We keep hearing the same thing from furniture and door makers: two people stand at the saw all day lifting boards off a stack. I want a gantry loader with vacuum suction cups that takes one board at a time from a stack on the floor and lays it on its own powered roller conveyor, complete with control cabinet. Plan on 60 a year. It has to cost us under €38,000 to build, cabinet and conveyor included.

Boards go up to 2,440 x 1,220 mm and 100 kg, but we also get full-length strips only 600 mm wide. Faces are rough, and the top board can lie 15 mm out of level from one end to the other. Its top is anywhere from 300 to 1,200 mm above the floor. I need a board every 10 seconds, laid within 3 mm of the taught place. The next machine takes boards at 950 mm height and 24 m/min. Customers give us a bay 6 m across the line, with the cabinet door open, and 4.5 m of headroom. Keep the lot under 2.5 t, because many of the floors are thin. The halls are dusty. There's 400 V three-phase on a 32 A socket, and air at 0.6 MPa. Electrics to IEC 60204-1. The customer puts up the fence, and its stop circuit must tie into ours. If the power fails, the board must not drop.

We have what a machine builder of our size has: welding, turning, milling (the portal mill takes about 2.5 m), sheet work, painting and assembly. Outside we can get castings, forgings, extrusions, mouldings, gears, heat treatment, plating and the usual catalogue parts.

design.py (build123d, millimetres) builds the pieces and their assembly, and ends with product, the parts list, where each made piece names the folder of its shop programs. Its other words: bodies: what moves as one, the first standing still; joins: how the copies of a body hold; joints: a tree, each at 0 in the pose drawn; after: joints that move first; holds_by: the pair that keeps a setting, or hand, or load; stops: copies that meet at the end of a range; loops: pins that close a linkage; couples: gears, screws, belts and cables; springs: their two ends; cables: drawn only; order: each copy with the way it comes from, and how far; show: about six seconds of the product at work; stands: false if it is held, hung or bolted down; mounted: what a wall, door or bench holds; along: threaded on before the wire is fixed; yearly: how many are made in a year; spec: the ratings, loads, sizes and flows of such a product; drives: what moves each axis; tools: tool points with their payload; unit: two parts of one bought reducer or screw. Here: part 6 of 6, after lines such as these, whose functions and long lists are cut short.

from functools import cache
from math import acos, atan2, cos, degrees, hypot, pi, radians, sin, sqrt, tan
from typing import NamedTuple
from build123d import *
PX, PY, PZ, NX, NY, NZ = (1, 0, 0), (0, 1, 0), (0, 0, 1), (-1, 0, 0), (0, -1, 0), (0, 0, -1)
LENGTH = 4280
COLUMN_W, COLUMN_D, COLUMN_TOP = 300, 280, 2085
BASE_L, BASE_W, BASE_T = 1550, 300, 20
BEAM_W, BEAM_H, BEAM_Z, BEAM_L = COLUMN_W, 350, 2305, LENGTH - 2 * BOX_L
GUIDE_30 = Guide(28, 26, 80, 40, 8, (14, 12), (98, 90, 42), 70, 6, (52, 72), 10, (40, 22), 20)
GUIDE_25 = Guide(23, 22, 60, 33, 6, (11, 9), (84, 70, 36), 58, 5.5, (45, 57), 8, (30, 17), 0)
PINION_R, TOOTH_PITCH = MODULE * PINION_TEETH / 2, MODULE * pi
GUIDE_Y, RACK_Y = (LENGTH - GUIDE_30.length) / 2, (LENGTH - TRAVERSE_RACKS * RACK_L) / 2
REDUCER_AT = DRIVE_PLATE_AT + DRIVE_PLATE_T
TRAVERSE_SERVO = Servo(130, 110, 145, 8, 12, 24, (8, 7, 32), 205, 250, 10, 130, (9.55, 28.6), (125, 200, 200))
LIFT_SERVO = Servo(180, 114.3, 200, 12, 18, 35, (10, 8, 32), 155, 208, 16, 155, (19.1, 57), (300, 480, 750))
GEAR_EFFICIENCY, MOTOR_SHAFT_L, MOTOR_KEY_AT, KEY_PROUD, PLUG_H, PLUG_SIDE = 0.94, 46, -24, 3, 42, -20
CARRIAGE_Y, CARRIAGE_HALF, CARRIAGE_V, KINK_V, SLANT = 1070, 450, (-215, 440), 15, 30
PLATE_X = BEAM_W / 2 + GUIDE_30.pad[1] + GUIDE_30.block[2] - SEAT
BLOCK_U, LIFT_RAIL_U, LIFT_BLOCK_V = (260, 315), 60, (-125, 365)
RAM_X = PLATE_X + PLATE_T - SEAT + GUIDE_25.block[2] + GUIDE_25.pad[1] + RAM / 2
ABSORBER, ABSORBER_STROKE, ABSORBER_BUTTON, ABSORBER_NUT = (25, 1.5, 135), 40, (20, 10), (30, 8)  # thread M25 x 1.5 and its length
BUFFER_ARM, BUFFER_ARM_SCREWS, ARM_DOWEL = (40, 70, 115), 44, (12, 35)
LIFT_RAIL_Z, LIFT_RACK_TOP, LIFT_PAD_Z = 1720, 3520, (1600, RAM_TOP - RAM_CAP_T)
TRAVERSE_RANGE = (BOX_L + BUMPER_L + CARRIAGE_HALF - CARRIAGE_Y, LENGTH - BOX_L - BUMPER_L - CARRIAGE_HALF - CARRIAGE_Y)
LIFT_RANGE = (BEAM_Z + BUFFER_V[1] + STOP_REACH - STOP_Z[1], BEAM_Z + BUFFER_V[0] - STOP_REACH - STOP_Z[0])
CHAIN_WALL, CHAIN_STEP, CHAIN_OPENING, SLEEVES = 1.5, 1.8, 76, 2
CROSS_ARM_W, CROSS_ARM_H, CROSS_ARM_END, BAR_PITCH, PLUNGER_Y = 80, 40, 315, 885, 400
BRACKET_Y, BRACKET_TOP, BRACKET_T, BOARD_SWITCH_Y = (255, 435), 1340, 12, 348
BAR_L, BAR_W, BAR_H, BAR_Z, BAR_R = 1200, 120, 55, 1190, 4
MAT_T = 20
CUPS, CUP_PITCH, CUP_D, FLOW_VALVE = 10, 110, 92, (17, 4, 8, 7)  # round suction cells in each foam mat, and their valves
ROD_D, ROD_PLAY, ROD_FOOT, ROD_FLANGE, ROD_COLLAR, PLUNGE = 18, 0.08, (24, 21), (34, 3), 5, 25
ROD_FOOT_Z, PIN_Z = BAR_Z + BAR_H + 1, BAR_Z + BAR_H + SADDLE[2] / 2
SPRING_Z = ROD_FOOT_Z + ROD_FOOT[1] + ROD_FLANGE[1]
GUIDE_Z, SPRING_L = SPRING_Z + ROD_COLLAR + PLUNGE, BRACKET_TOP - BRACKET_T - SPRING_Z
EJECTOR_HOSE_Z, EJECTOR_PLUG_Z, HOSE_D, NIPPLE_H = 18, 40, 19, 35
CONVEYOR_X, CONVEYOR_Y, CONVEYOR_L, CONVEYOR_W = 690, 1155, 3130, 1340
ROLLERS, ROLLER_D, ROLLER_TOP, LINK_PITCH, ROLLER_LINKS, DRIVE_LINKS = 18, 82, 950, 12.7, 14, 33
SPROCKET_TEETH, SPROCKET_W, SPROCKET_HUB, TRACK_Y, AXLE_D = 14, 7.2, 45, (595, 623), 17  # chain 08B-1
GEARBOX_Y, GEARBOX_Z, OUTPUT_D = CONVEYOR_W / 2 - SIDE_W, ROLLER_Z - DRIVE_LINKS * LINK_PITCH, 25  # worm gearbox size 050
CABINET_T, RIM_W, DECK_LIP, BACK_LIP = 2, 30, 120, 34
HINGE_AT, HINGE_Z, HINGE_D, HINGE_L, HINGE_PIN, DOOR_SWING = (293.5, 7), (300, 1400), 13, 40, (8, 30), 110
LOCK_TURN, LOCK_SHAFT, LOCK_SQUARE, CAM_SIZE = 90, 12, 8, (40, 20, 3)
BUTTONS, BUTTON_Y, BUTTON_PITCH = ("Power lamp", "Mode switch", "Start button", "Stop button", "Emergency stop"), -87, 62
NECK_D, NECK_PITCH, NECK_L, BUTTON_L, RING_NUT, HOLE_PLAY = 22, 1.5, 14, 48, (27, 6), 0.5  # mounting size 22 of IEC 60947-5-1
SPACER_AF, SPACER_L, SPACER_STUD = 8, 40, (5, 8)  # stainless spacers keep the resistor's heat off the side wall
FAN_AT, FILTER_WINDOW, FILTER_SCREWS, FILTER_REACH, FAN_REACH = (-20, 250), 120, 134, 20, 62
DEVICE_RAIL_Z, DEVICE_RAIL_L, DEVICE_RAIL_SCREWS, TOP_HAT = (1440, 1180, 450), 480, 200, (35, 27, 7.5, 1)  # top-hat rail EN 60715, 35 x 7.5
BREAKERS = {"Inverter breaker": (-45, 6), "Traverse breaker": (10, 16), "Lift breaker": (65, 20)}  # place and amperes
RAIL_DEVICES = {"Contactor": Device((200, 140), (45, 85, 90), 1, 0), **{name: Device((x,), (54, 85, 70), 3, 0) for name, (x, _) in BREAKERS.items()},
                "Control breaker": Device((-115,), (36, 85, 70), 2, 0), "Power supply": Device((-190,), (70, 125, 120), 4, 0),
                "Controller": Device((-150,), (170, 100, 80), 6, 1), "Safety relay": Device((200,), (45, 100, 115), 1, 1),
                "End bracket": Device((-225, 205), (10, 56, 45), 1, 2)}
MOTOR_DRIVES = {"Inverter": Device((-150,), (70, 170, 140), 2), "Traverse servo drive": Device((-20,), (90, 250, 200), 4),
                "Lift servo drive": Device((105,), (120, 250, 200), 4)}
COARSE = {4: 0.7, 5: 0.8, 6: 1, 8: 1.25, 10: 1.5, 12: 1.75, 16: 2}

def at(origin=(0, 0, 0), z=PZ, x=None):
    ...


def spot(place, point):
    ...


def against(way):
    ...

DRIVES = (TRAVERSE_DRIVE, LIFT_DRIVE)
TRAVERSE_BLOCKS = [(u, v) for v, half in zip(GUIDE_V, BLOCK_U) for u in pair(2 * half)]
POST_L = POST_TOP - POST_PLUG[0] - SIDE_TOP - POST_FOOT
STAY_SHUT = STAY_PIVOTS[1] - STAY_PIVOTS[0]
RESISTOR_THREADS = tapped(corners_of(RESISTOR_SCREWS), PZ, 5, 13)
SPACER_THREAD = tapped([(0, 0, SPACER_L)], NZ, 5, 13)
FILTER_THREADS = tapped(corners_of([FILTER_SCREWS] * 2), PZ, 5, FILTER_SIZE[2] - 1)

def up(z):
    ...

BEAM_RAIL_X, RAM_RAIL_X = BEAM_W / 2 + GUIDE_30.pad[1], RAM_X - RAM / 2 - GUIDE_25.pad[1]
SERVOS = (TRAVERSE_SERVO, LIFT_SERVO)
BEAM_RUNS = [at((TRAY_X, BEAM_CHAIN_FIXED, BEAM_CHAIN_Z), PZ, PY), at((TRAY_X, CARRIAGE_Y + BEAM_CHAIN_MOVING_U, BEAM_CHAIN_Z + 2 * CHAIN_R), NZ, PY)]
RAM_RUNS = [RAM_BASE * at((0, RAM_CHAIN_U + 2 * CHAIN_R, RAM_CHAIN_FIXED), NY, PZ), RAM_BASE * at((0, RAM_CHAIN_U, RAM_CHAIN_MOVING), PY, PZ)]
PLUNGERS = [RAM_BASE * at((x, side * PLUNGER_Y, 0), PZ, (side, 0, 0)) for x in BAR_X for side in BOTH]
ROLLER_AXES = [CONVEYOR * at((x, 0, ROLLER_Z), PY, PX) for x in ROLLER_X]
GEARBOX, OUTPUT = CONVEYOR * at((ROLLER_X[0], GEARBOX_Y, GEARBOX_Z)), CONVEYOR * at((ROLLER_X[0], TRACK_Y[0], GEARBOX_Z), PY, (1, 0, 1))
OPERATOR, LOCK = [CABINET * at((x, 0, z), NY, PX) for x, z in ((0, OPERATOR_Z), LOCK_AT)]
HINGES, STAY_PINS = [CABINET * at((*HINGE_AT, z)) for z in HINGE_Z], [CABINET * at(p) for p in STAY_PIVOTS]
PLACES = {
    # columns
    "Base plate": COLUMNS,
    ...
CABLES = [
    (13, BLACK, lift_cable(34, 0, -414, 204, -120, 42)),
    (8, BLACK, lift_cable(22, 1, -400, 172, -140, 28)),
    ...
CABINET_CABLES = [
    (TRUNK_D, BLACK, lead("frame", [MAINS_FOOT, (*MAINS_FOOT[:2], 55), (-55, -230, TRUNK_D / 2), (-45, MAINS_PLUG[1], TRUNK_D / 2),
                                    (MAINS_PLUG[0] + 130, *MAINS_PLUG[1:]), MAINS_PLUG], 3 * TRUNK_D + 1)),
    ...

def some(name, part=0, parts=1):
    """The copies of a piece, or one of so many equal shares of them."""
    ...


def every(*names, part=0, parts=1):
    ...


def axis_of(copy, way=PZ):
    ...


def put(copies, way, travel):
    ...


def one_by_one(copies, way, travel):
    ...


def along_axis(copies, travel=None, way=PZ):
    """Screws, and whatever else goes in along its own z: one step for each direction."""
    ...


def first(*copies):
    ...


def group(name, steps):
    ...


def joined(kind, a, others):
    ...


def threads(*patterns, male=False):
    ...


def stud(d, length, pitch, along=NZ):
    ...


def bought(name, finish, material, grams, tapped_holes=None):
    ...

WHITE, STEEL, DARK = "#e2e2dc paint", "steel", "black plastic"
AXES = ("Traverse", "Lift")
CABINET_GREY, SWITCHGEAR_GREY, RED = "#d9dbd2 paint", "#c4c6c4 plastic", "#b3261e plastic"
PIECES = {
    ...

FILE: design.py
    "Filter fan": bought("filter fan 24 V 8 W, 100 m3/h, with finger guard", SWITCHGEAR_GREY, "ABS", 600, threads(FILTER_THREADS)),
    "Outlet filter": bought("louvred outlet filter 152 x 152", SWITCHGEAR_GREY, "ABS", 200, threads(FILTER_THREADS)),
    "Braking resistor": bought("braking resistor 40 ohm 800 W in an aluminium case, with thermal cut-out", "aluminium", "aluminium", 2800, threads(RESISTOR_THREADS)),
    "Resistor spacer": bought("hexagon spacer M5 x 40, male and female, stainless A2", "stainless steel", "stainless steel 304", 17,
                              stud(*SPACER_STUD, COARSE[5]) + threads(SPACER_THREAD)),
    "Device rail": bought("top-hat rail EN 60715, 35 x 7.5, 480 long", "zinc steel", STEEL, 160),
    "Contactor": bought("contactor 400 V 32 A, 3 poles, 24 V coil, with rail clip", SWITCHGEAR_GREY, "PA6", 540),
    **{name: bought(f"circuit breaker 400 V {amperes} A, 3 poles, with rail clip", "white plastic", "PA6", 380) for name, (_, amperes) in BREAKERS.items()},
    "Control breaker": bought("circuit breaker 400 V 4 A, 2 poles, with rail clip", "white plastic", "PA6", 250),
    "Power supply": bought("power supply 400 V to 24 V 10 A with four fused outputs and rail clip", "aluminium", "aluminium", 1100),
    "Controller": bought("motion controller 24 V with field bus, 16 inputs, 16 outputs and rail clip", "dark grey plastic", "PC-ABS", 600),
    "Safety relay": bought("safety relay 24 V, two channels, with delayed contacts and rail clip", "#e0b820 plastic", "PA6", 350),
    "Terminal strip": bought("terminal block 500 V 32 A, 56 poles in two tiers, with earth terminals, for a top-hat rail", SWITCHGEAR_GREY, "PA6", 1100),
    "End bracket": bought("end bracket with rail clip", SWITCHGEAR_GREY, "PA6", 15),
    "Inverter": bought("inverter 400 V 0.75 kW, 2.3 A, with field bus", "dark grey plastic", "PC-ABS", 1300),
    "Traverse servo drive": bought("servo drive 400 V 3 kW, 9 A rated, 27 A peak, with safe torque off and brake relay", "dark grey plastic", "aluminium", 3400),
    "Lift servo drive": bought("servo drive 400 V 6 kW, 13 A rated, 35 A peak, with safe torque off and brake relay", "dark grey plastic", "aluminium", 4800),
}

BAR_PIECES = ("Vacuum bar", "Bar gasket", "Bar head", "Bar head screw", "Bar cap", "Bar cap screw", "Hose nipple", "Flow valve", "Suction mat", "Bar nut",
              "Saddle", "Saddle screw", "Saddle pin")
RODS = [rod for rods in zip(some("Plunger rod"), some("Slotted rod")) for rod in rods]
BEAM_CHAIN = {"lower outer sleeve": "Beam chain outer sleeve-1", "lower inner sleeve": "Beam chain inner sleeve-1", "beam chain": "Beam chain bend-1",
              "upper inner sleeve": "Beam chain inner sleeve-2", "upper outer sleeve": "Beam chain outer sleeve-2"}
EARTH_PIECES, BOND_PIECES = ("Earth lug", "Earth washer", "Earth screw"), ("Bond stud", "Bond lug", "Bond washer", "Bond nut")
BODIES = {
    "frame": [],
    "carriage": [
        *every("Traverse block", "Traverse block screw", "Carriage plate", "Lift block", "Lift block screw", "Buffer arm", "Buffer arm screw", "Lift buffer",
               "Drive cheek", "Jack screw", "Jack nut", "Drive plate", "Drive washer", "Drive screw", "Reducer screw", "Oil brush", "Oil pump", "Pump screw",
               "Sensor distributor", "Distributor screw", "Plate grommet", "Tie post", "Limit switch", "Chain arm", "Chain anchor", "Chain bracket screw",
               "Near cover", "Far cover", "Cover screw", "Striker", "Striker screw", "Arm dowel", "Cheek dowel", "Cheek screw", "Oil meter", "Meter screw",
               "Cheek pin", "Lift buffer nut"),
        *every(*[f"{axis} {part}" for axis in AXES for part in ("reducer", "motor", "motor screw")]),
        *every(*EARTH_PIECES, part=2, parts=3), *some("Switch nut")[:4], *some("Chain screw")[:4], "Beam chain run-2", "Ram chain run-1"],
    "ram": [
        *every("Ram flange", "Ram tube", "Ram cap", "Ram rail pad", "Ram rack pad", "Ram rail", "Ram rail screw", "Ram rack", "Ram rack screw", "Ram stop",
               "Stop screw", "Valve shelf", "Shelf screw", "Valve island", "Island screw", "Junction box", "Junction screw", "Gland", "Cable clamp", "Clamp screw",
               "Hub plate", "Hub web", "Hub end", "Hub dowel", "Hub bolt", "Ejector", "Ejector screw", "Spine", "Spine cap", "Cross arm", "Arm cap",
               "Plunger bracket", "Plunger guide", "Guide bush", "Board switch", "Ram rack dowel", "Stop dowel", "Ram rib", "Ram lug", "Drip cup", "Drip cup screw"),
        *every("Switch dog", "Dog screw", part=1, parts=2), *some("Chain screw")[4:], "Ram chain run-2", *some("Switch nut")[4:]],
    **{f"{axis.lower()} pinion": every("Pinion", "Pinion key", "End washer", "Pinion screw", part=k, parts=2) + [f"{axis} reducer output-1"]
       for k, axis in enumerate(AXES)},
    **{f"{axis.lower()} rotor": every(f"{axis} rotor", f"{axis} motor key", f"{axis} reducer input") + some("Collar screw", k, 2) for k, axis in enumerate(AXES)},
    **{body: [copy] for body, copy in BEAM_CHAIN.items()},
    "ram chain": ["Ram chain bend-1"],
    **{f"stem {n + 1}": [rod, *every("Plunger spring", "Plunger cap", "Plunger cap screw", part=n, parts=len(RODS))] for n, rod in enumerate(RODS)},
    **{f"bar {k + 1}": every(*BAR_PIECES, part=k, parts=3) for k in range(3)},
    "gearmotor output": every("Gearmotor shaft", "Sprocket key", "Drive sprocket", "Sprocket screw"),
    **{f"roller {k + 1}": [f"Roller-{k + 1}"] for k in range(ROLLERS)},
    "door": [*every("Cabinet door", "Hinge socket", "Lock case", "Operator panel", "Panel stud", "Panel nut", "Touch screen", "Screen glass", "Screen nut", *BUTTONS,
                    "Ring nut"), *every(*BOND_PIECES, part=1, parts=2), "Stay block-1", "Stay screw-1"],
    "door stay": ["Door stay-1"],
    "door lock": every("Lock handle", "Lock cam", "Cam screw"),
}

FLANKS = (["Flank-1", "Entry flank-1"], ["Flank-2", "Flank-3"])
# The welds are MAG fillet welds, and TIG stitches on the cabinet; the pads are stitched on from the middle outward.
# The locating dowels are m6 in H7 holes, a light press fit; they are drawn at their nominal size
JOINS = [
    *[join for k in range(2) for faces, cheeks in [(some("Column face", k, 2), some("Corbel cheek", k, 2))] for join in (
        joined("weld", f"Base plate-{k + 1}", faces) + joined("weld", faces[0], FLANKS[k]) + joined("weld", faces[1], FLANKS[k] + cheeks)
        + joined("weld", f"Diaphragm-{k + 1}", FLANKS[k] + faces[:1]) + joined("weld", f"Corbel plate-{k + 1}", cheeks)
        + joined("weld", f"Cap plate-{k + 1}", faces + FLANKS[k] + cheeks))],
    *[join for k in range(2) for sides, ends in [(every("Box back", "Box front", part=k, parts=2), some("Box end", k, 2))] for join in (
        joined("weld", f"Beam flange-{k + 1}", sides + ends[:1] + some("Gusset", k, 2)) + joined("weld", ends[0], sides)
        + joined("weld", ends[1], sides) + joined("weld", "Beam tube-1", sides + ends[1:])
        + joined("weld", f"Box top-{k + 1}", sides + ends) + joined("press", f"Cap plate-{k + 1}", some("Flange dowel", k, 2))
        + joined("press", f"Box front-{k + 1}", some("Bumper dowel", k, 2)) + joined("press", f"Beam rack pad-{k + 1}", some("Beam rack dowel", k, 2)))],
    *joined("weld", "Beam tube-1", every("Beam rail pad", "Beam rack pad", "Tray arm")),
    *joined("weld", "Ram tube-1", every("Ram flange", "Ram cap", "Ram rail pad", "Ram rack pad", "Ram rib")),
    *joined("weld", "Ram rack pad-1", every("Ram rib", "Ram lug")),
    *joined("weld", "Hub plate-1", every("Hub web", "Hub end")),
    *joined("weld", "Spine-1", every("Hub web", "Hub end", "Spine cap", "Cross arm")),
    *[join for k, arm in enumerate(some("Cross arm")) for join in joined("weld", arm, [f"Arm cap-{k + 1}", f"Plunger bracket-{k + 1}"])],
    *[[bar, mat, "glue"] for bar, mat in zip(some("Vacuum bar"), some("Suction mat"))],
    *joined("press", "Hub plate-1", some("Hub dowel")),
    *joined("press", "Ram rack pad-1", every("Ram rack dowel", "Stop dowel")),
    *joined("press", "Carriage plate-1", every("Arm dowel", "Cheek dowel", "Cheek pin")),
    *[[saddle, pin, "press"] for saddle, pin in zip(some("Saddle"), some("Saddle pin"))],
    *[join for k, guide in enumerate(some("Plunger guide")) for join in joined("press", guide, [f"Plunger bracket-{k + 1}", *some("Guide bush", k, len(PLUNGERS))])],
    *[[f"{axis} reducer input-1", f"{axis} rotor-1", "clamp"] for axis in AXES],
    *[[leg, cap, "weld"] for leg, cap in zip(some("Leg"), some("Leg cap"))],
    *[join for k in range(2) for join in joined("weld", f"Cross member-{k + 1}", some("Leg", k, 2))],
    *[[plate, upright, "weld"] for plate, upright in zip(some("Foot plate"), some("Foot upright"))],
    *[join for n in (1, 2) for join in ([f"Sensor post-{n}", f"Post foot-{n}", "weld"], [f"Sensor post-{n}", f"Post plug-{n}", "press"])],
    ["Photocell-1", "Sensor rod-1", "clamp"],
    *[join for side in ("Cabinet left side-1", "Cabinet right side-1") for join in joined("weld", side, every("Cabinet deck", "Cabinet band")) + [[side, "Door seal-1", "glue"]]],
    *joined("weld", "Cabinet right side-1", some("Hinge pin")), *joined("weld", "Cabinet door-1", [*some("Hinge socket"), "Stay block-1"]),
    ["Cabinet deck-1", "Stay block-2", "weld"],
    ["Cabinet right side-1", "Bond stud-1", "press"], ["Cabinet door-1", "Bond stud-2", "press"],
    *joined("press", "Cabinet back-1", every("Back nut", "Standoff")), *joined("press", "Operator panel-1", some("Panel stud")),
    *[join for name, device in RAIL_DEVICES.items() for join in joined("clamp", f"Device rail-{device.rail + 1}", some(name))],
]


def column_steps(k):
    faces, out, inward = some("Column face", k, 2), (0, 2 * k - 1, 0), (0, 1 - 2 * k, 0)
    return group(f"column {k + 1}", first(f"Base plate-{k + 1}") + put(faces[0], out, 60) + put(FLANKS[k], inward, 330) + put(f"Diaphragm-{k + 1}", inward, 300)
                 + put(faces[1], inward, 60) + put(some("Corbel cheek", k, 2), inward, 30) + put(f"Corbel plate-{k + 1}", inward, 160)
                 + put(f"Cap plate-{k + 1}", PZ, 30))


def levelling_steps(n, y):
    """A screw with its nut goes into the niche from the side, and then down."""
    out = 1 if min(y, LENGTH - y, key=abs) > COLUMN_D / 2 else -1
    return (group(f"leveller {n}", first(f"Levelling screw-{n}") + put(f"Levelling nut-{n}", NZ, 40))
            + [{"put": [f"@leveller {n}"], "path": [[0, 0, BASE_T + 1], [0, 40 * (out if y < LENGTH / 2 else -out), 0]]}])


def box_steps(k):
    return group(f"end box {k + 1}", first(f"Beam flange-{k + 1}") + put(every("Box back", "Box front", part=k, parts=2), PZ, 30)
                 + put(some("Box end", k, 2), PZ, 400)
                 + put(f"Box top-{k + 1}", PZ, 30) + put(some("Gusset", k, 2), PZ, 400))


def drive_steps(k, axis):
    out, mine, name = axis_of(f"Drive plate-{k + 1}"), dict(part=k, parts=2), axis.lower()
    motor = group(f"{name} motor", first(*every(f"{axis} motor", f"{axis} rotor")) + along_axis(some(f"{axis} motor key"), 15, PX))
    return motor + group(f"{name} drive", [
        *first(f"Drive plate-{k + 1}"), *put(every(f"{axis} reducer", f"{axis} reducer output", f"{axis} reducer input"), out, 70),
        *along_axis(some("Reducer screw", **mine), 35), *along_axis(some("Pinion key", **mine), 15, PX), *put(some("Pinion", **mine), against(out), 70),
        *along_axis(some("End washer", **mine), 15), *along_axis(some("Pinion screw", **mine)), *put(f"@{name} motor", out, 60),
        *along_axis(some(f"{axis} motor screw"), 260), *along_axis(some("Collar screw", **mine), 110)])


def fit_drive(k, axis):
    out, mine = axis_of(f"Drive plate-{k + 1}"), dict(part=k, parts=2)
    return (along_axis(some("Oil brush", **mine), 20) + put(f"@{axis.lower()} drive", out, 260)
            + along_axis(some("Drive washer", **mine), 20) + along_axis(some("Drive screw", **mine))
            + along_axis(some("Jack nut", **mine), 15) + along_axis(some("Jack screw", **mine)))


def bar_steps(k):
    mine = dict(part=k, parts=3)
    stems = [step for n in (2 * k + 1, 2 * k + 2)
             for step in group(f"stem {n}", first(f"Saddle-{n}") + put(RODS[n - 1], PZ, 30) + along_axis([f"Saddle pin-{n}"]))]
    nuts = some("Bar nut", **mine)
    return stems + group(f"bar {k + 1}", first(f"Vacuum bar-{k + 1}") + put(nuts[:2], NY, 220) + put(nuts[2:], PY, 220) + put(f"Bar gasket-{2 * k + 1}", PY, 10)
                         + put(f"Bar gasket-{2 * k + 2}", NY, 10) + along_axis(every("Bar head", "Bar cap", **mine), 20) + along_axis(some("Bar head screw", **mine))
                         + along_axis(some("Bar cap screw", **mine)) + along_axis(some("Hose nipple", **mine), 20)
                         + put(some("Flow valve", **mine), NZ, 20) + put(some("Suction mat", **mine), NZ, 20)
                         + put(f"@stem {2 * k + 1}", PZ, 20) + put(f"@stem {2 * k + 2}", PZ, 20) + along_axis(some("Saddle screw", **mine))
                         + put(some("Plunger spring", **mine), PZ, 140))

def leg_steps(k):
    legs = some("Leg", k, 2)
    feet = [step for n in (2 * k + 1, 2 * k + 2) for step in group(f"foot {n}", first(f"Foot plate-{n}") + put(f"Foot upright-{n}", PZ, 20))]
    mine = dict(part=k, parts=2)
    jacks = [step for n in (2 * k + 1, 2 * k + 2)
             for step in group(f"jack {n}", first(f"Jack bar-{n}") + put(f"Height nut-{n}", PZ, 20) + along_axis([f"Height screw-{n}"]))]
    return feet + jacks + group(f"leg frame {k + 1}", first(f"Cross member-{k + 1}") + along_axis(legs, 100, PY) + put(some("Leg cap", **mine), PZ, 20)
                                + put(f"@foot {2 * k + 1}", NZ, 300) + put(f"@foot {2 * k + 2}", NZ, 300) + along_axis(some("Foot bolt", **mine))
                                + along_axis(some("Foot washer", **mine), 110) + along_axis(some("Foot nut", **mine), 110)
                                + put(f"@jack {2 * k + 1}", NY, 110) + put(f"@jack {2 * k + 2}", PY, 110) + along_axis(some("Jack bar screw", **mine)))


def fit_earth(k):
    return [step for copy in every(*EARTH_PIECES, part=k, parts=3) for step in along_axis([copy], 15)]


def fit_bond(k):
    stud_copy, *others = every(*BOND_PIECES, part=k, parts=2)
    return along_axis([stud_copy], way=NZ) + [step for copy in others for step in along_axis([copy], 20)]


def cabinet_steps():
    board = group("mounting plate", [
        *first("Mounting plate-1"), *put(some("Device rail"), NY, 20), *along_axis(some("Device rail screw")), *put(every(*MOTOR_DRIVES), NY, 20),
        *along_axis(some("Device screw")), *put(some("Terminal strip"), PX, DEVICE_RAIL_L), *put("End bracket-1", NX, 30),
        *put([copy for copy in every(*RAIL_DEVICES) if copy != "End bracket-1"], PX, DEVICE_RAIL_L)])
    gear = group("cabinet gear", [
        *first("Cabinet back-1"), *along_axis(some("Back nut"), 10), *along_axis(some("Standoff"), way=NZ), *along_axis(some("Filter fan"), FAN_REACH + 5),
        *along_axis(some("Filter screw", 1, 2)), *put("@mounting plate", NY, 40), *along_axis(some("Mounting screw"))])
    panel = group("operator panel", [
        *first("Operator panel-1"), *along_axis(some("Panel stud"), way=NZ), *put(every("Touch screen", "Screen glass"), NY, 50), *along_axis(some("Screen nut"), 45),
        *put(every(*BUTTONS), NY, BUTTON_L + 5), *along_axis(some("Ring nut")[:-1], BUTTON_L + 5)])
    door = group("door", [
        *first("Cabinet door-1"), *put(some("Hinge socket"), PX, 20), *put("Stay block-1", PY, 30), *fit_bond(1),
        *put(every("Lock case", "Lock handle"), NY, 40), *along_axis(some("Ring nut")[-1:]),
        *put("@operator panel", NY, 60), *along_axis(some("Panel nut"), 20)])
    resistor = group("resistor", first("Braking resistor-1") + along_axis(some("Resistor spacer", 0, 2), 15))
    return board + gear + panel + door + resistor + group("cabinet", [
        *first("Cabinet deck-1"), *put("Stay block-2", PZ, 30), *put("Cabinet left side-1", NX, 40), *put("Cabinet right side-1", PX, 40),
        *put("Cabinet deck-2", PZ, DECK_LIP + 10), *put(some("Cabinet band"), NY, 20), *put(some("Hinge pin"), NY, 30), *put("Door seal-1", NY, 30), *fit_bond(0),
        *along_axis(some("Eye bolt"), 25), *along_axis(some("Eye washer"), 25), *along_axis(some("Eye nut"), 25),
        *put("Main switch-1", NX, 20), *put("Main plate-1", PX, 20), *put("Main knob-1", PX, 20), *put(every("Mains inlet", "Spare grommet"), PX, 20),
        *along_axis(some("Inlet screw"), 45), *put("@resistor", NX, 20), *along_axis(some("Resistor spacer", 1, 2), 15),
        *put("Wall guard-1", PX, 20), *along_axis(some("Wall guard screw")),
        *put(every("Outlet filter", "Cabinet gland"), NX, 25), *along_axis(some("Filter screw", 0, 2), 45), *along_axis(some("Gland nut"), 20),
        {"put": ["@door"], "turn": {"at": list(HINGES[0].position), "axis": PZ, "angle": 90}, "path": [[0, 0, HINGE_PIN[1] + 5], [0, -60, 0]]},  # hung while open
        *put("Lock cam-1", PY, 20), *along_axis(some("Cam screw")), *put("Door stay-1", PZ, 20), *along_axis(some("Stay screw"), 20),
        *put("@cabinet gear", PY, 250), *along_axis(some("Back screw"))])


BLOCK_ENTRY = [[0, GUIDE_Y + GUIDE_30.run_on - GUIDE_30.block[0] / 2 - 1 - CARRIAGE_Y - u, 0] for u, _ in TRAVERSE_BLOCKS]
LIFT_BLOCK_ENTRY = [LIFT_RAIL_Z + GUIDE_25.length + GUIDE_25.block[0] - BEAM_Z - v for v in LIFT_BLOCK_V]
ORDER = [
    *column_steps(0), *column_steps(1), *box_steps(0), *box_steps(1),
    *group("beam", first("Beam tube-1") + put("@end box 1", NY, 30) + put("@end box 2", PY, 30) + one_by_one(some("Beam rail pad"), PX, 40)
           + one_by_one(some("Beam rack pad"), PZ, 50) + put(some("Tray arm"), NX, 30) + put(some("Beam rail"), PX, 40) + along_axis(some("Beam rail screw"), 45)
           + put("Beam rack-1", PZ, 50) + along_axis(some("Beam rack screw"), 50) + along_axis(some("Beam rack dowel"))
           + along_axis(some("Switch dog", 0, 2), 50) + along_axis(some("Dog screw", 0, 2))
           + [{"put": [copy], "path": [move, [60, 0, 0]]} for copy, move in zip(some("Traverse block"), BLOCK_ENTRY)][::-1]),
    *group("ram", first("Ram tube-1") + put("Ram flange-1", NZ, 20) + put("Ram cap-1", PZ, 20) + put(some("Ram rail pad"), NX, 30) + put("Ram rack pad-1", NY, 60)
           + one_by_one(every("Ram rib", "Ram lug"), NY, 60) + put(some("Ram rail"), NX, 30) + along_axis(some("Ram rail screw"), 35) + put("Ram rack-1", NY, 60)
           + along_axis(some("Ram rack screw"), 50) + along_axis(some("Ram rack dowel")) + along_axis(some("Switch dog", 1, 2), 45) + along_axis(some("Dog screw", 1, 2))
           + along_axis(some("Stop dowel")) + along_axis(some("Ram stop"), 30) + along_axis(some("Stop screw"), 65)
           + along_axis(some("Drip cup"), 30) + along_axis(some("Drip cup screw"))
           + [step for k, travel in enumerate(LIFT_BLOCK_ENTRY) for step in put(some("Lift block", k, 2), PZ, travel)]),
    *[step for n in (1, 2) for step in group(f"buffer {n}", first(f"Buffer arm-{n}") + along_axis([f"Lift buffer-{n}"], ABSORBER[2] + 5)
                                             + along_axis([f"Lift buffer nut-{n}"], ABSORBER[2] - BUFFER_ARM[1] + 5))],
    *group("head", [
        *first("Carriage plate-1"), *put(some("Plate grommet"), PX, 35), *along_axis(some("Striker"), 30), *along_axis(some("Striker screw"), 50),
        *along_axis(every("Cheek dowel", "Cheek pin")), *put(some("Drive cheek", 0, 2), NX, 30), *put(some("Drive cheek", 1, 2), PX, 30),
        *along_axis(some("Cheek screw")),
        *along_axis(some("Arm dowel")), *put("@buffer 1", PX, 30), *put("@buffer 2", PX, 30), *along_axis(some("Buffer arm screw")),
        *along_axis(some("Oil meter"), 20), *along_axis(some("Meter screw")),
        *put("@ram", PX, 150), *along_axis(some("Lift block screw"), 40),  # the blocks are already on their rails, and drop into their seats
        *along_axis(some("Limit switch"), 90), *along_axis(some("Switch nut")[:4], 40)]),
    *drive_steps(0, "Traverse"), *drive_steps(1, "Lift"), *bar_steps(0), *bar_steps(1), *bar_steps(2),
    *group("cup frame", first("Spine-1") + along_axis(every("Spine cap", "Cross arm"), 20) + along_axis(some("Arm cap"), 20) + put(some("Plunger bracket"), NZ, 20)
           + put(some("Hub end"), PZ, 90) + put(some("Hub web"), PZ, 40) + put("Hub plate-1", PZ, 20) + put(some("Hub dowel"), PZ, 25)
           + put(some("Plunger guide"), PZ, 50) + put(some("Guide bush")[::2], NZ, 25) + put(some("Guide bush")[1::2], PZ, 25)
           + [step for k in range(3) for step in put(f"@bar {k + 1}", NZ, 100)] + put(some("Plunger cap"), PZ, 15) + along_axis(some("Plunger cap screw"))
           + put(some("Board switch"), PZ, 80) + put(some("Switch nut")[4:], PZ, 25) + put(some("Ejector"), PZ, 20) + along_axis(some("Ejector screw"))),
    *leg_steps(0), *leg_steps(1), *group("sensor bar", first("Sensor rod-1") + put("Photocell-1", NY, 330)),
    *[step for n in (1, 2) for step in group(f"post {n}", first(f"Post foot-{n}") + put(f"Sensor post-{n}", PZ, 20))],
    *group("conveyor", [
        *first("@leg frame 1"), *put("@leg frame 2", PX, 300), *put(every("Drive side rail", "Side rail"), PZ, 20), *along_axis(some("Leg screw")),
        *put("Terminal box-1", PZ, 20), *along_axis(some("Terminal screw")), *fit_earth(1),
        *put(some("Roller stand"), PZ, 20), *along_axis(some("Stand screw")),
        *put("@post 1", PZ, 20), *put("@post 2", PZ, 20), *along_axis(some("Post screw"), POST_L + 25), *put(some("Post plug"), PZ, 15),
        *put("Gearmotor mount-1", NZ, 30), *along_axis(some("Mount screw")), *put(every("Gearmotor", "Gearmotor shaft"), PY, 80),
        *along_axis(some("Gearmotor washer"), 15), *along_axis(some("Gearmotor screw")),
        *along_axis(some("Sprocket key"), 15, PX), *put("Drive sprocket-1", NY, 40), *along_axis(some("Sprocket screw")),
        *put(some("Chain trough"), NY, 50), *along_axis(some("Trough screw")),
        *[step for k in range(ROLLERS) for step in put([f"Roller-{k + 1}", f"Roller axle-{k + 1}"], PZ, 90)], *along_axis(some("Axle screw")),
        {"put": every("Roller chain", "Drive chain"), "in_place": "wound"},  # laid round their sprockets and closed with a connecting link
        {"put": ["Drive hood-1"], "path": [[0, 0, -30], [0, -60, 0]]}, *along_axis(some("Hood screw")),
        *put(every("Chain guard", "Outfeed guard"), PZ, 170), *along_axis(some("Guard screw")),
        *along_axis(some("Rod holder"), 20), *along_axis(some("Holder screw")),
        *put("@sensor bar", PZ, 40), *along_axis(some("Sensor rod screw")), *put("Outfeed panel-1", PX, 20), *put("End panel-1", NX, 20),
        *along_axis(some("Panel screw"))]),
    *first("@column 1"), *put("@column 2", PZ, 20),
    *[step for n, place in enumerate(PLACES["Levelling screw"], 1) for step in levelling_steps(n, place.position.Y)],
    *put("@beam", PZ, 40), *along_axis(some("Flange bolt")), *along_axis(some("Flange dowel")),  # two slings, each round the tube against an end box, carry the beam
    *put("@head", PX, 160), *along_axis(some("Traverse block screw"), 45),  # the seats take the blocks, and the plate hangs on the upper pair
    *one_by_one(some("Chain tray"), PZ, 60), *put([*some("Beam chain run"), *BEAM_CHAIN.values()], PZ, 300), *along_axis(some("Tray screw")),
    *along_axis(some("Chain end screw")),
    *fit_drive(0, "Traverse"), *fit_drive(1, "Lift"),  # a crane holds the ram by its eye until the lift's pinion meshes
    *put("@cup frame", NZ, 60), *along_axis(some("Hub bolt")),
    *along_axis(every("Tie post", "Oil pump", "Sensor distributor", "Chain anchor"), 20), *along_axis(some("Pump screw")), *along_axis(some("Distributor screw")),
    *put("Chain arm-1", PZ, 330), *along_axis(some("Chain bracket screw")),
    *put(every("Ram chain run", "Ram chain bend"), PX, 160), *along_axis(some("Chain screw")),
    *group("valves", first("Valve shelf-1") + put("Valve island-1", PZ, 20) + along_axis(some("Island screw"))), *put("@valves", NX, 30),
    *along_axis(some("Shelf screw")),
    *along_axis(every("Junction box", "Cable clamp"), 20), *along_axis(some("Junction screw")), *along_axis(some("Clamp screw")), *along_axis(some("Gland"), 15),
    *along_axis(every("Socket", "Air unit", "Air grommet"), 25), *along_axis(some("Socket screw")), *along_axis(some("Air unit screw")),
    *fit_earth(0), *fit_earth(2), *put(every("Cable grommet", "Blind grommet"), NX, 25),
    {"put": ["Near cover-1"], "path": [[0, -215, 0], [480, 0, 0]]}, {"put": ["Far cover-1"], "path": [[0, 400, 0]]}, *along_axis(some("Cover screw")),
    *along_axis(some("Bumper dowel")), *along_axis(some("Bumper block"), 30), *along_axis(some("Bumper screw"), 95), *along_axis(some("Bumper"), 25),
    *put("@conveyor", PX, CONVEYOR_L), *put("Line plug-1", PZ, 20),
    *cabinet_steps(), *put("@cabinet", NY, 100), *along_axis(some("Socket plug"), 25), *along_axis(some("Plug screw")), *put("Mains plug-1", NX, 200),
]

STACK_Y, STACK_Z, LAY_Z, TOUCH = 2000, -560, -190, 18  # a board switch trips when either end of the middle bar has risen 16 mm
STEMS, BAR_TILT = [f"stem {n + 1}" for n in range(len(RODS))], degrees(atan2(PLUNGE, 2 * PLUNGER_Y))
RACK_RATIO, CHAIN_SHARE = degrees(1 / PINION_R), 0.5 / (SLEEVES + 1)


def hinge(name, on, place):
    return {"name": name, "type": "hinge", "on": on, "moves": name, "at": list(place.position),
            "axis": [round(c, 6) for c in Vector(spot(place, PZ)) - place.position]}


def push(s, k):
    """Newtons at the rack from the rated or the peak torque of motor or reducer, whichever is less."""
    return round(min(s.torque[k] * s.ratio * GEAR_EFFICIENCY, s.reducer_torque[k]) / PINION_R * 1000, -1)


product = {
    "name": "Gantry panel loader with round vacuum cups",
    "yearly": 60,
    "pieces": PIECES,
    "bodies": BODIES,
    "joins": JOINS,
    "joints": [
        {"name": "traverse", "type": "slide", "on": "frame", "moves": "carriage", "at": [PLATE_X, CARRIAGE_Y, BEAM_Z], "axis": PY, "range": TRAVERSE_RANGE},
        {"name": "lift", "type": "slide", "on": "carriage", "moves": "ram", "at": [RAM_RAIL_X, CARRIAGE_Y, BEAM_Z], "axis": PZ, "range": LIFT_RANGE,
         "after": {"traverse": STACK_Y}},  # the whole stroke is free over the stack; over the conveyor the controller stops it at the rollers
        *[hinge(f"{axis.lower()} {part}", "carriage", d * up(z)) for axis, d in zip(AXES, DRIVES)
          for part, z in (("pinion", REDUCER_AT), ("rotor", 3 * REDUCER_AT))],
        *[{"name": body, "type": "slide", "on": on, "moves": body, "at": list(BEAM_RUNS[body.startswith("upper")].position), "axis": PY,
           "range": [end * CHAIN_SHARE for end in TRAVERSE_RANGE]} for on, body in zip(["frame", *BEAM_CHAIN], BEAM_CHAIN)],
        {"name": "ram chain", "type": "slide", "on": "carriage", "moves": "ram chain", "at": list(RAM_RUNS[0].position), "axis": PZ,
         "range": [end / 2 for end in LIFT_RANGE]},
        *[{"name": stem, "type": "slide", "on": "ram", "moves": stem, "at": list(spot(p, (0, 0, BRACKET_TOP))), "axis": PZ, "range": [0, PLUNGE], "holds_by": "load"}
          for stem, p in zip(STEMS, PLUNGERS)],  # springs and weight keep a bar down; the board lifts it
        *[{**hinge(f"bar {k + 1}", STEMS[2 * k], at(spot(p, (0, 0, PIN_Z)), PX)), "range": [-BAR_TILT, BAR_TILT], "holds_by": "load"} for k, p in enumerate(PLUNGERS[::2])],
        hinge("gearmotor output", "frame", OUTPUT * up(GEARBOX_Y - TRACK_Y[0] + 46)),
        *[hinge(f"roller {k + 1}", "frame", axis) for k, axis in enumerate(ROLLER_AXES)],
        {**hinge("door", "frame", HINGES[0]), "range": [0, DOOR_SWING], "after": {"door lock": LOCK_TURN}, "holds_by": "hand"},
        hinge("door stay", "door", STAY_PINS[0]),
        {**hinge("door lock", "door", LOCK), "range": [0, LOCK_TURN], "holds_by": ["Lock handle-1", "Lock case-1"]},
    ],
    "loops": [{"between": [STEMS[2 * k + 1], f"bar {k + 1}"], "type": "slot", "at": list(spot(p, (0, 0, PIN_Z))), "axis": PX, "along": PY}
              for k, p in enumerate(PLUNGERS[1::2])]
             + [{"between": ["door stay", "frame"], "type": "slot", "at": list(STAY_PINS[1].position), "axis": PZ, "along": list(STAY_SHUT.normalized())}],
    "stops": [
        *[{"joint": "traverse", "at": end, "between": [f"Striker-{k + 1}", f"Bumper-{k + 1}"]} for k, end in enumerate(TRAVERSE_RANGE)],
        *[{"joint": "lift", "at": end, "between": pieces} for end, pieces in zip(LIFT_RANGE, (["Ram stop-1", "Lift buffer-2"], ["Ram lug-1", "Lift buffer-1"]))],
        *[{"joint": STEMS[n], "at": end, "between": [copy, f"Plunger guide-{n + 1}"]} for n, rod in enumerate(RODS)
          for end, copy in ((0, f"Plunger cap-{n + 1}"), (PLUNGE, rod))],
        {"joint": "door", "at": DOOR_SWING, "between": ["Door stay-1", "Stay screw-2"]},
        *[{"joint": "door lock", "at": end, "between": ["Lock handle-1", "Lock case-1"]} for end in (0, LOCK_TURN)],
    ],
    "couples": [
        {"follows": "traverse pinion", "drive": "traverse", "ratio": RACK_RATIO, "between": ["Pinion-1", "Beam rack-1"]},
        {"follows": "lift pinion", "drive": "lift", "ratio": RACK_RATIO, "between": ["Pinion-2", "Ram rack-1"]},
        *[{"follows": f"{axis.lower()} rotor", "drive": f"{axis.lower()} pinion", "ratio": s.ratio,
           "between": [f"{axis} reducer input-1", f"{axis} reducer output-1"], "unit": True}
          for axis, s in zip(AXES, SERVOS)],
        *[{"follows": body, "drive": "traverse", "ratio": CHAIN_SHARE, "cable": True} for body in BEAM_CHAIN],
        {"follows": "ram chain", "drive": "lift", "ratio": 0.5, "cable": True},
        {"follows": "roller 1", "drive": "gearmotor output", "between": ["Roller-1", "Drive sprocket-1"], "belt": "Drive chain-1"},
        *[{"follows": f"roller {k + 1}", "drive": f"roller {k}", "between": [f"Roller-{k + 1}", f"Roller-{k}"], "belt": f"Roller chain-{k}"}
          for k in range(1, ROLLERS)],
    ],
    "drives": [
        {"joint": "traverse", "by": ["Traverse motor-1", "Traverse rotor-1"], "rated": push(TRAVERSE_SERVO, 0), "peak": push(TRAVERSE_SERVO, 1), "speed": 1850,
         "brake": True},
        {"joint": "lift", "by": ["Lift motor-1", "Lift rotor-1"], "rated": push(LIFT_SERVO, 0), "peak": push(LIFT_SERVO, 1), "speed": 1000, "brake": True},
        {"joint": "gearmotor output", "by": ["Gearmotor-1", "Gearmotor shaft-1"], "rated": 60, "peak": 90, "speed": 558},
    ],
    "tools": [{"on": "Hub plate-1", "at": [RAM_X, CARRIAGE_Y, BAR_Z - MAT_T], "payload_kg": 100}],
    "springs": [{"copy": f"Plunger spring-{n + 1}", "from": [STEMS[n], list(spot(p, (0, 0, SPRING_Z)))], "to": ["ram", list(spot(p, (0, 0, SPRING_Z + SPRING_L)))]}
                for n, p in enumerate(PLUNGERS)],
    "cables": [{"d": d, "finish": finish, "through": through} for d, finish, through in CABLES + CABINET_CABLES],
    "order": ORDER,
    "show": [
        {"move": {"traverse": STACK_Y}, "seconds": 1.5},
        {"move": {"lift": STACK_Z}, "seconds": 0.8},
        {"move": {"lift": STACK_Z - TOUCH, **dict.fromkeys(STEMS, TOUCH)}, "seconds": 0.2},
        {"move": {"lift": STACK_Z - TOUCH}, "seconds": 0.3},
        {"move": {"lift": 0, **dict.fromkeys(STEMS, 0)}, "seconds": 0.9},
        {"move": {"traverse": CONVEYOR_Y - CARRIAGE_Y}, "seconds": 1.5},
        {"move": {"lift": LAY_Z}, "seconds": 0.5},
        {"move": {"lift": 0, "traverse": 0, "gearmotor output": 450}, "seconds": 0.9},
    ],
    "stands": False,
    "mounted": [*every("Base plate", "Foot plate"), "Cabinet deck-1"],  # held by the site's floor anchors, which are left out
    # The mass is an estimate: 1,700 kg for the gantry, 150 kg for its cabinet and 400 kg for the conveyor.
    "spec": {"grams": 2250000, "volts": 400, "watts": 9750,
             "flows": [{"of": "air", "bar": 0.6, "in": list(spot(nipple, (0, 0, NIPPLE_H - 4))), "out": list(spot(valve, (0, 0, -2))), "bore": 5}
                       for nipple, valve in zip(PLACES["Hose nipple"], PLACES["Flow valve"][::CUPS])]},
}
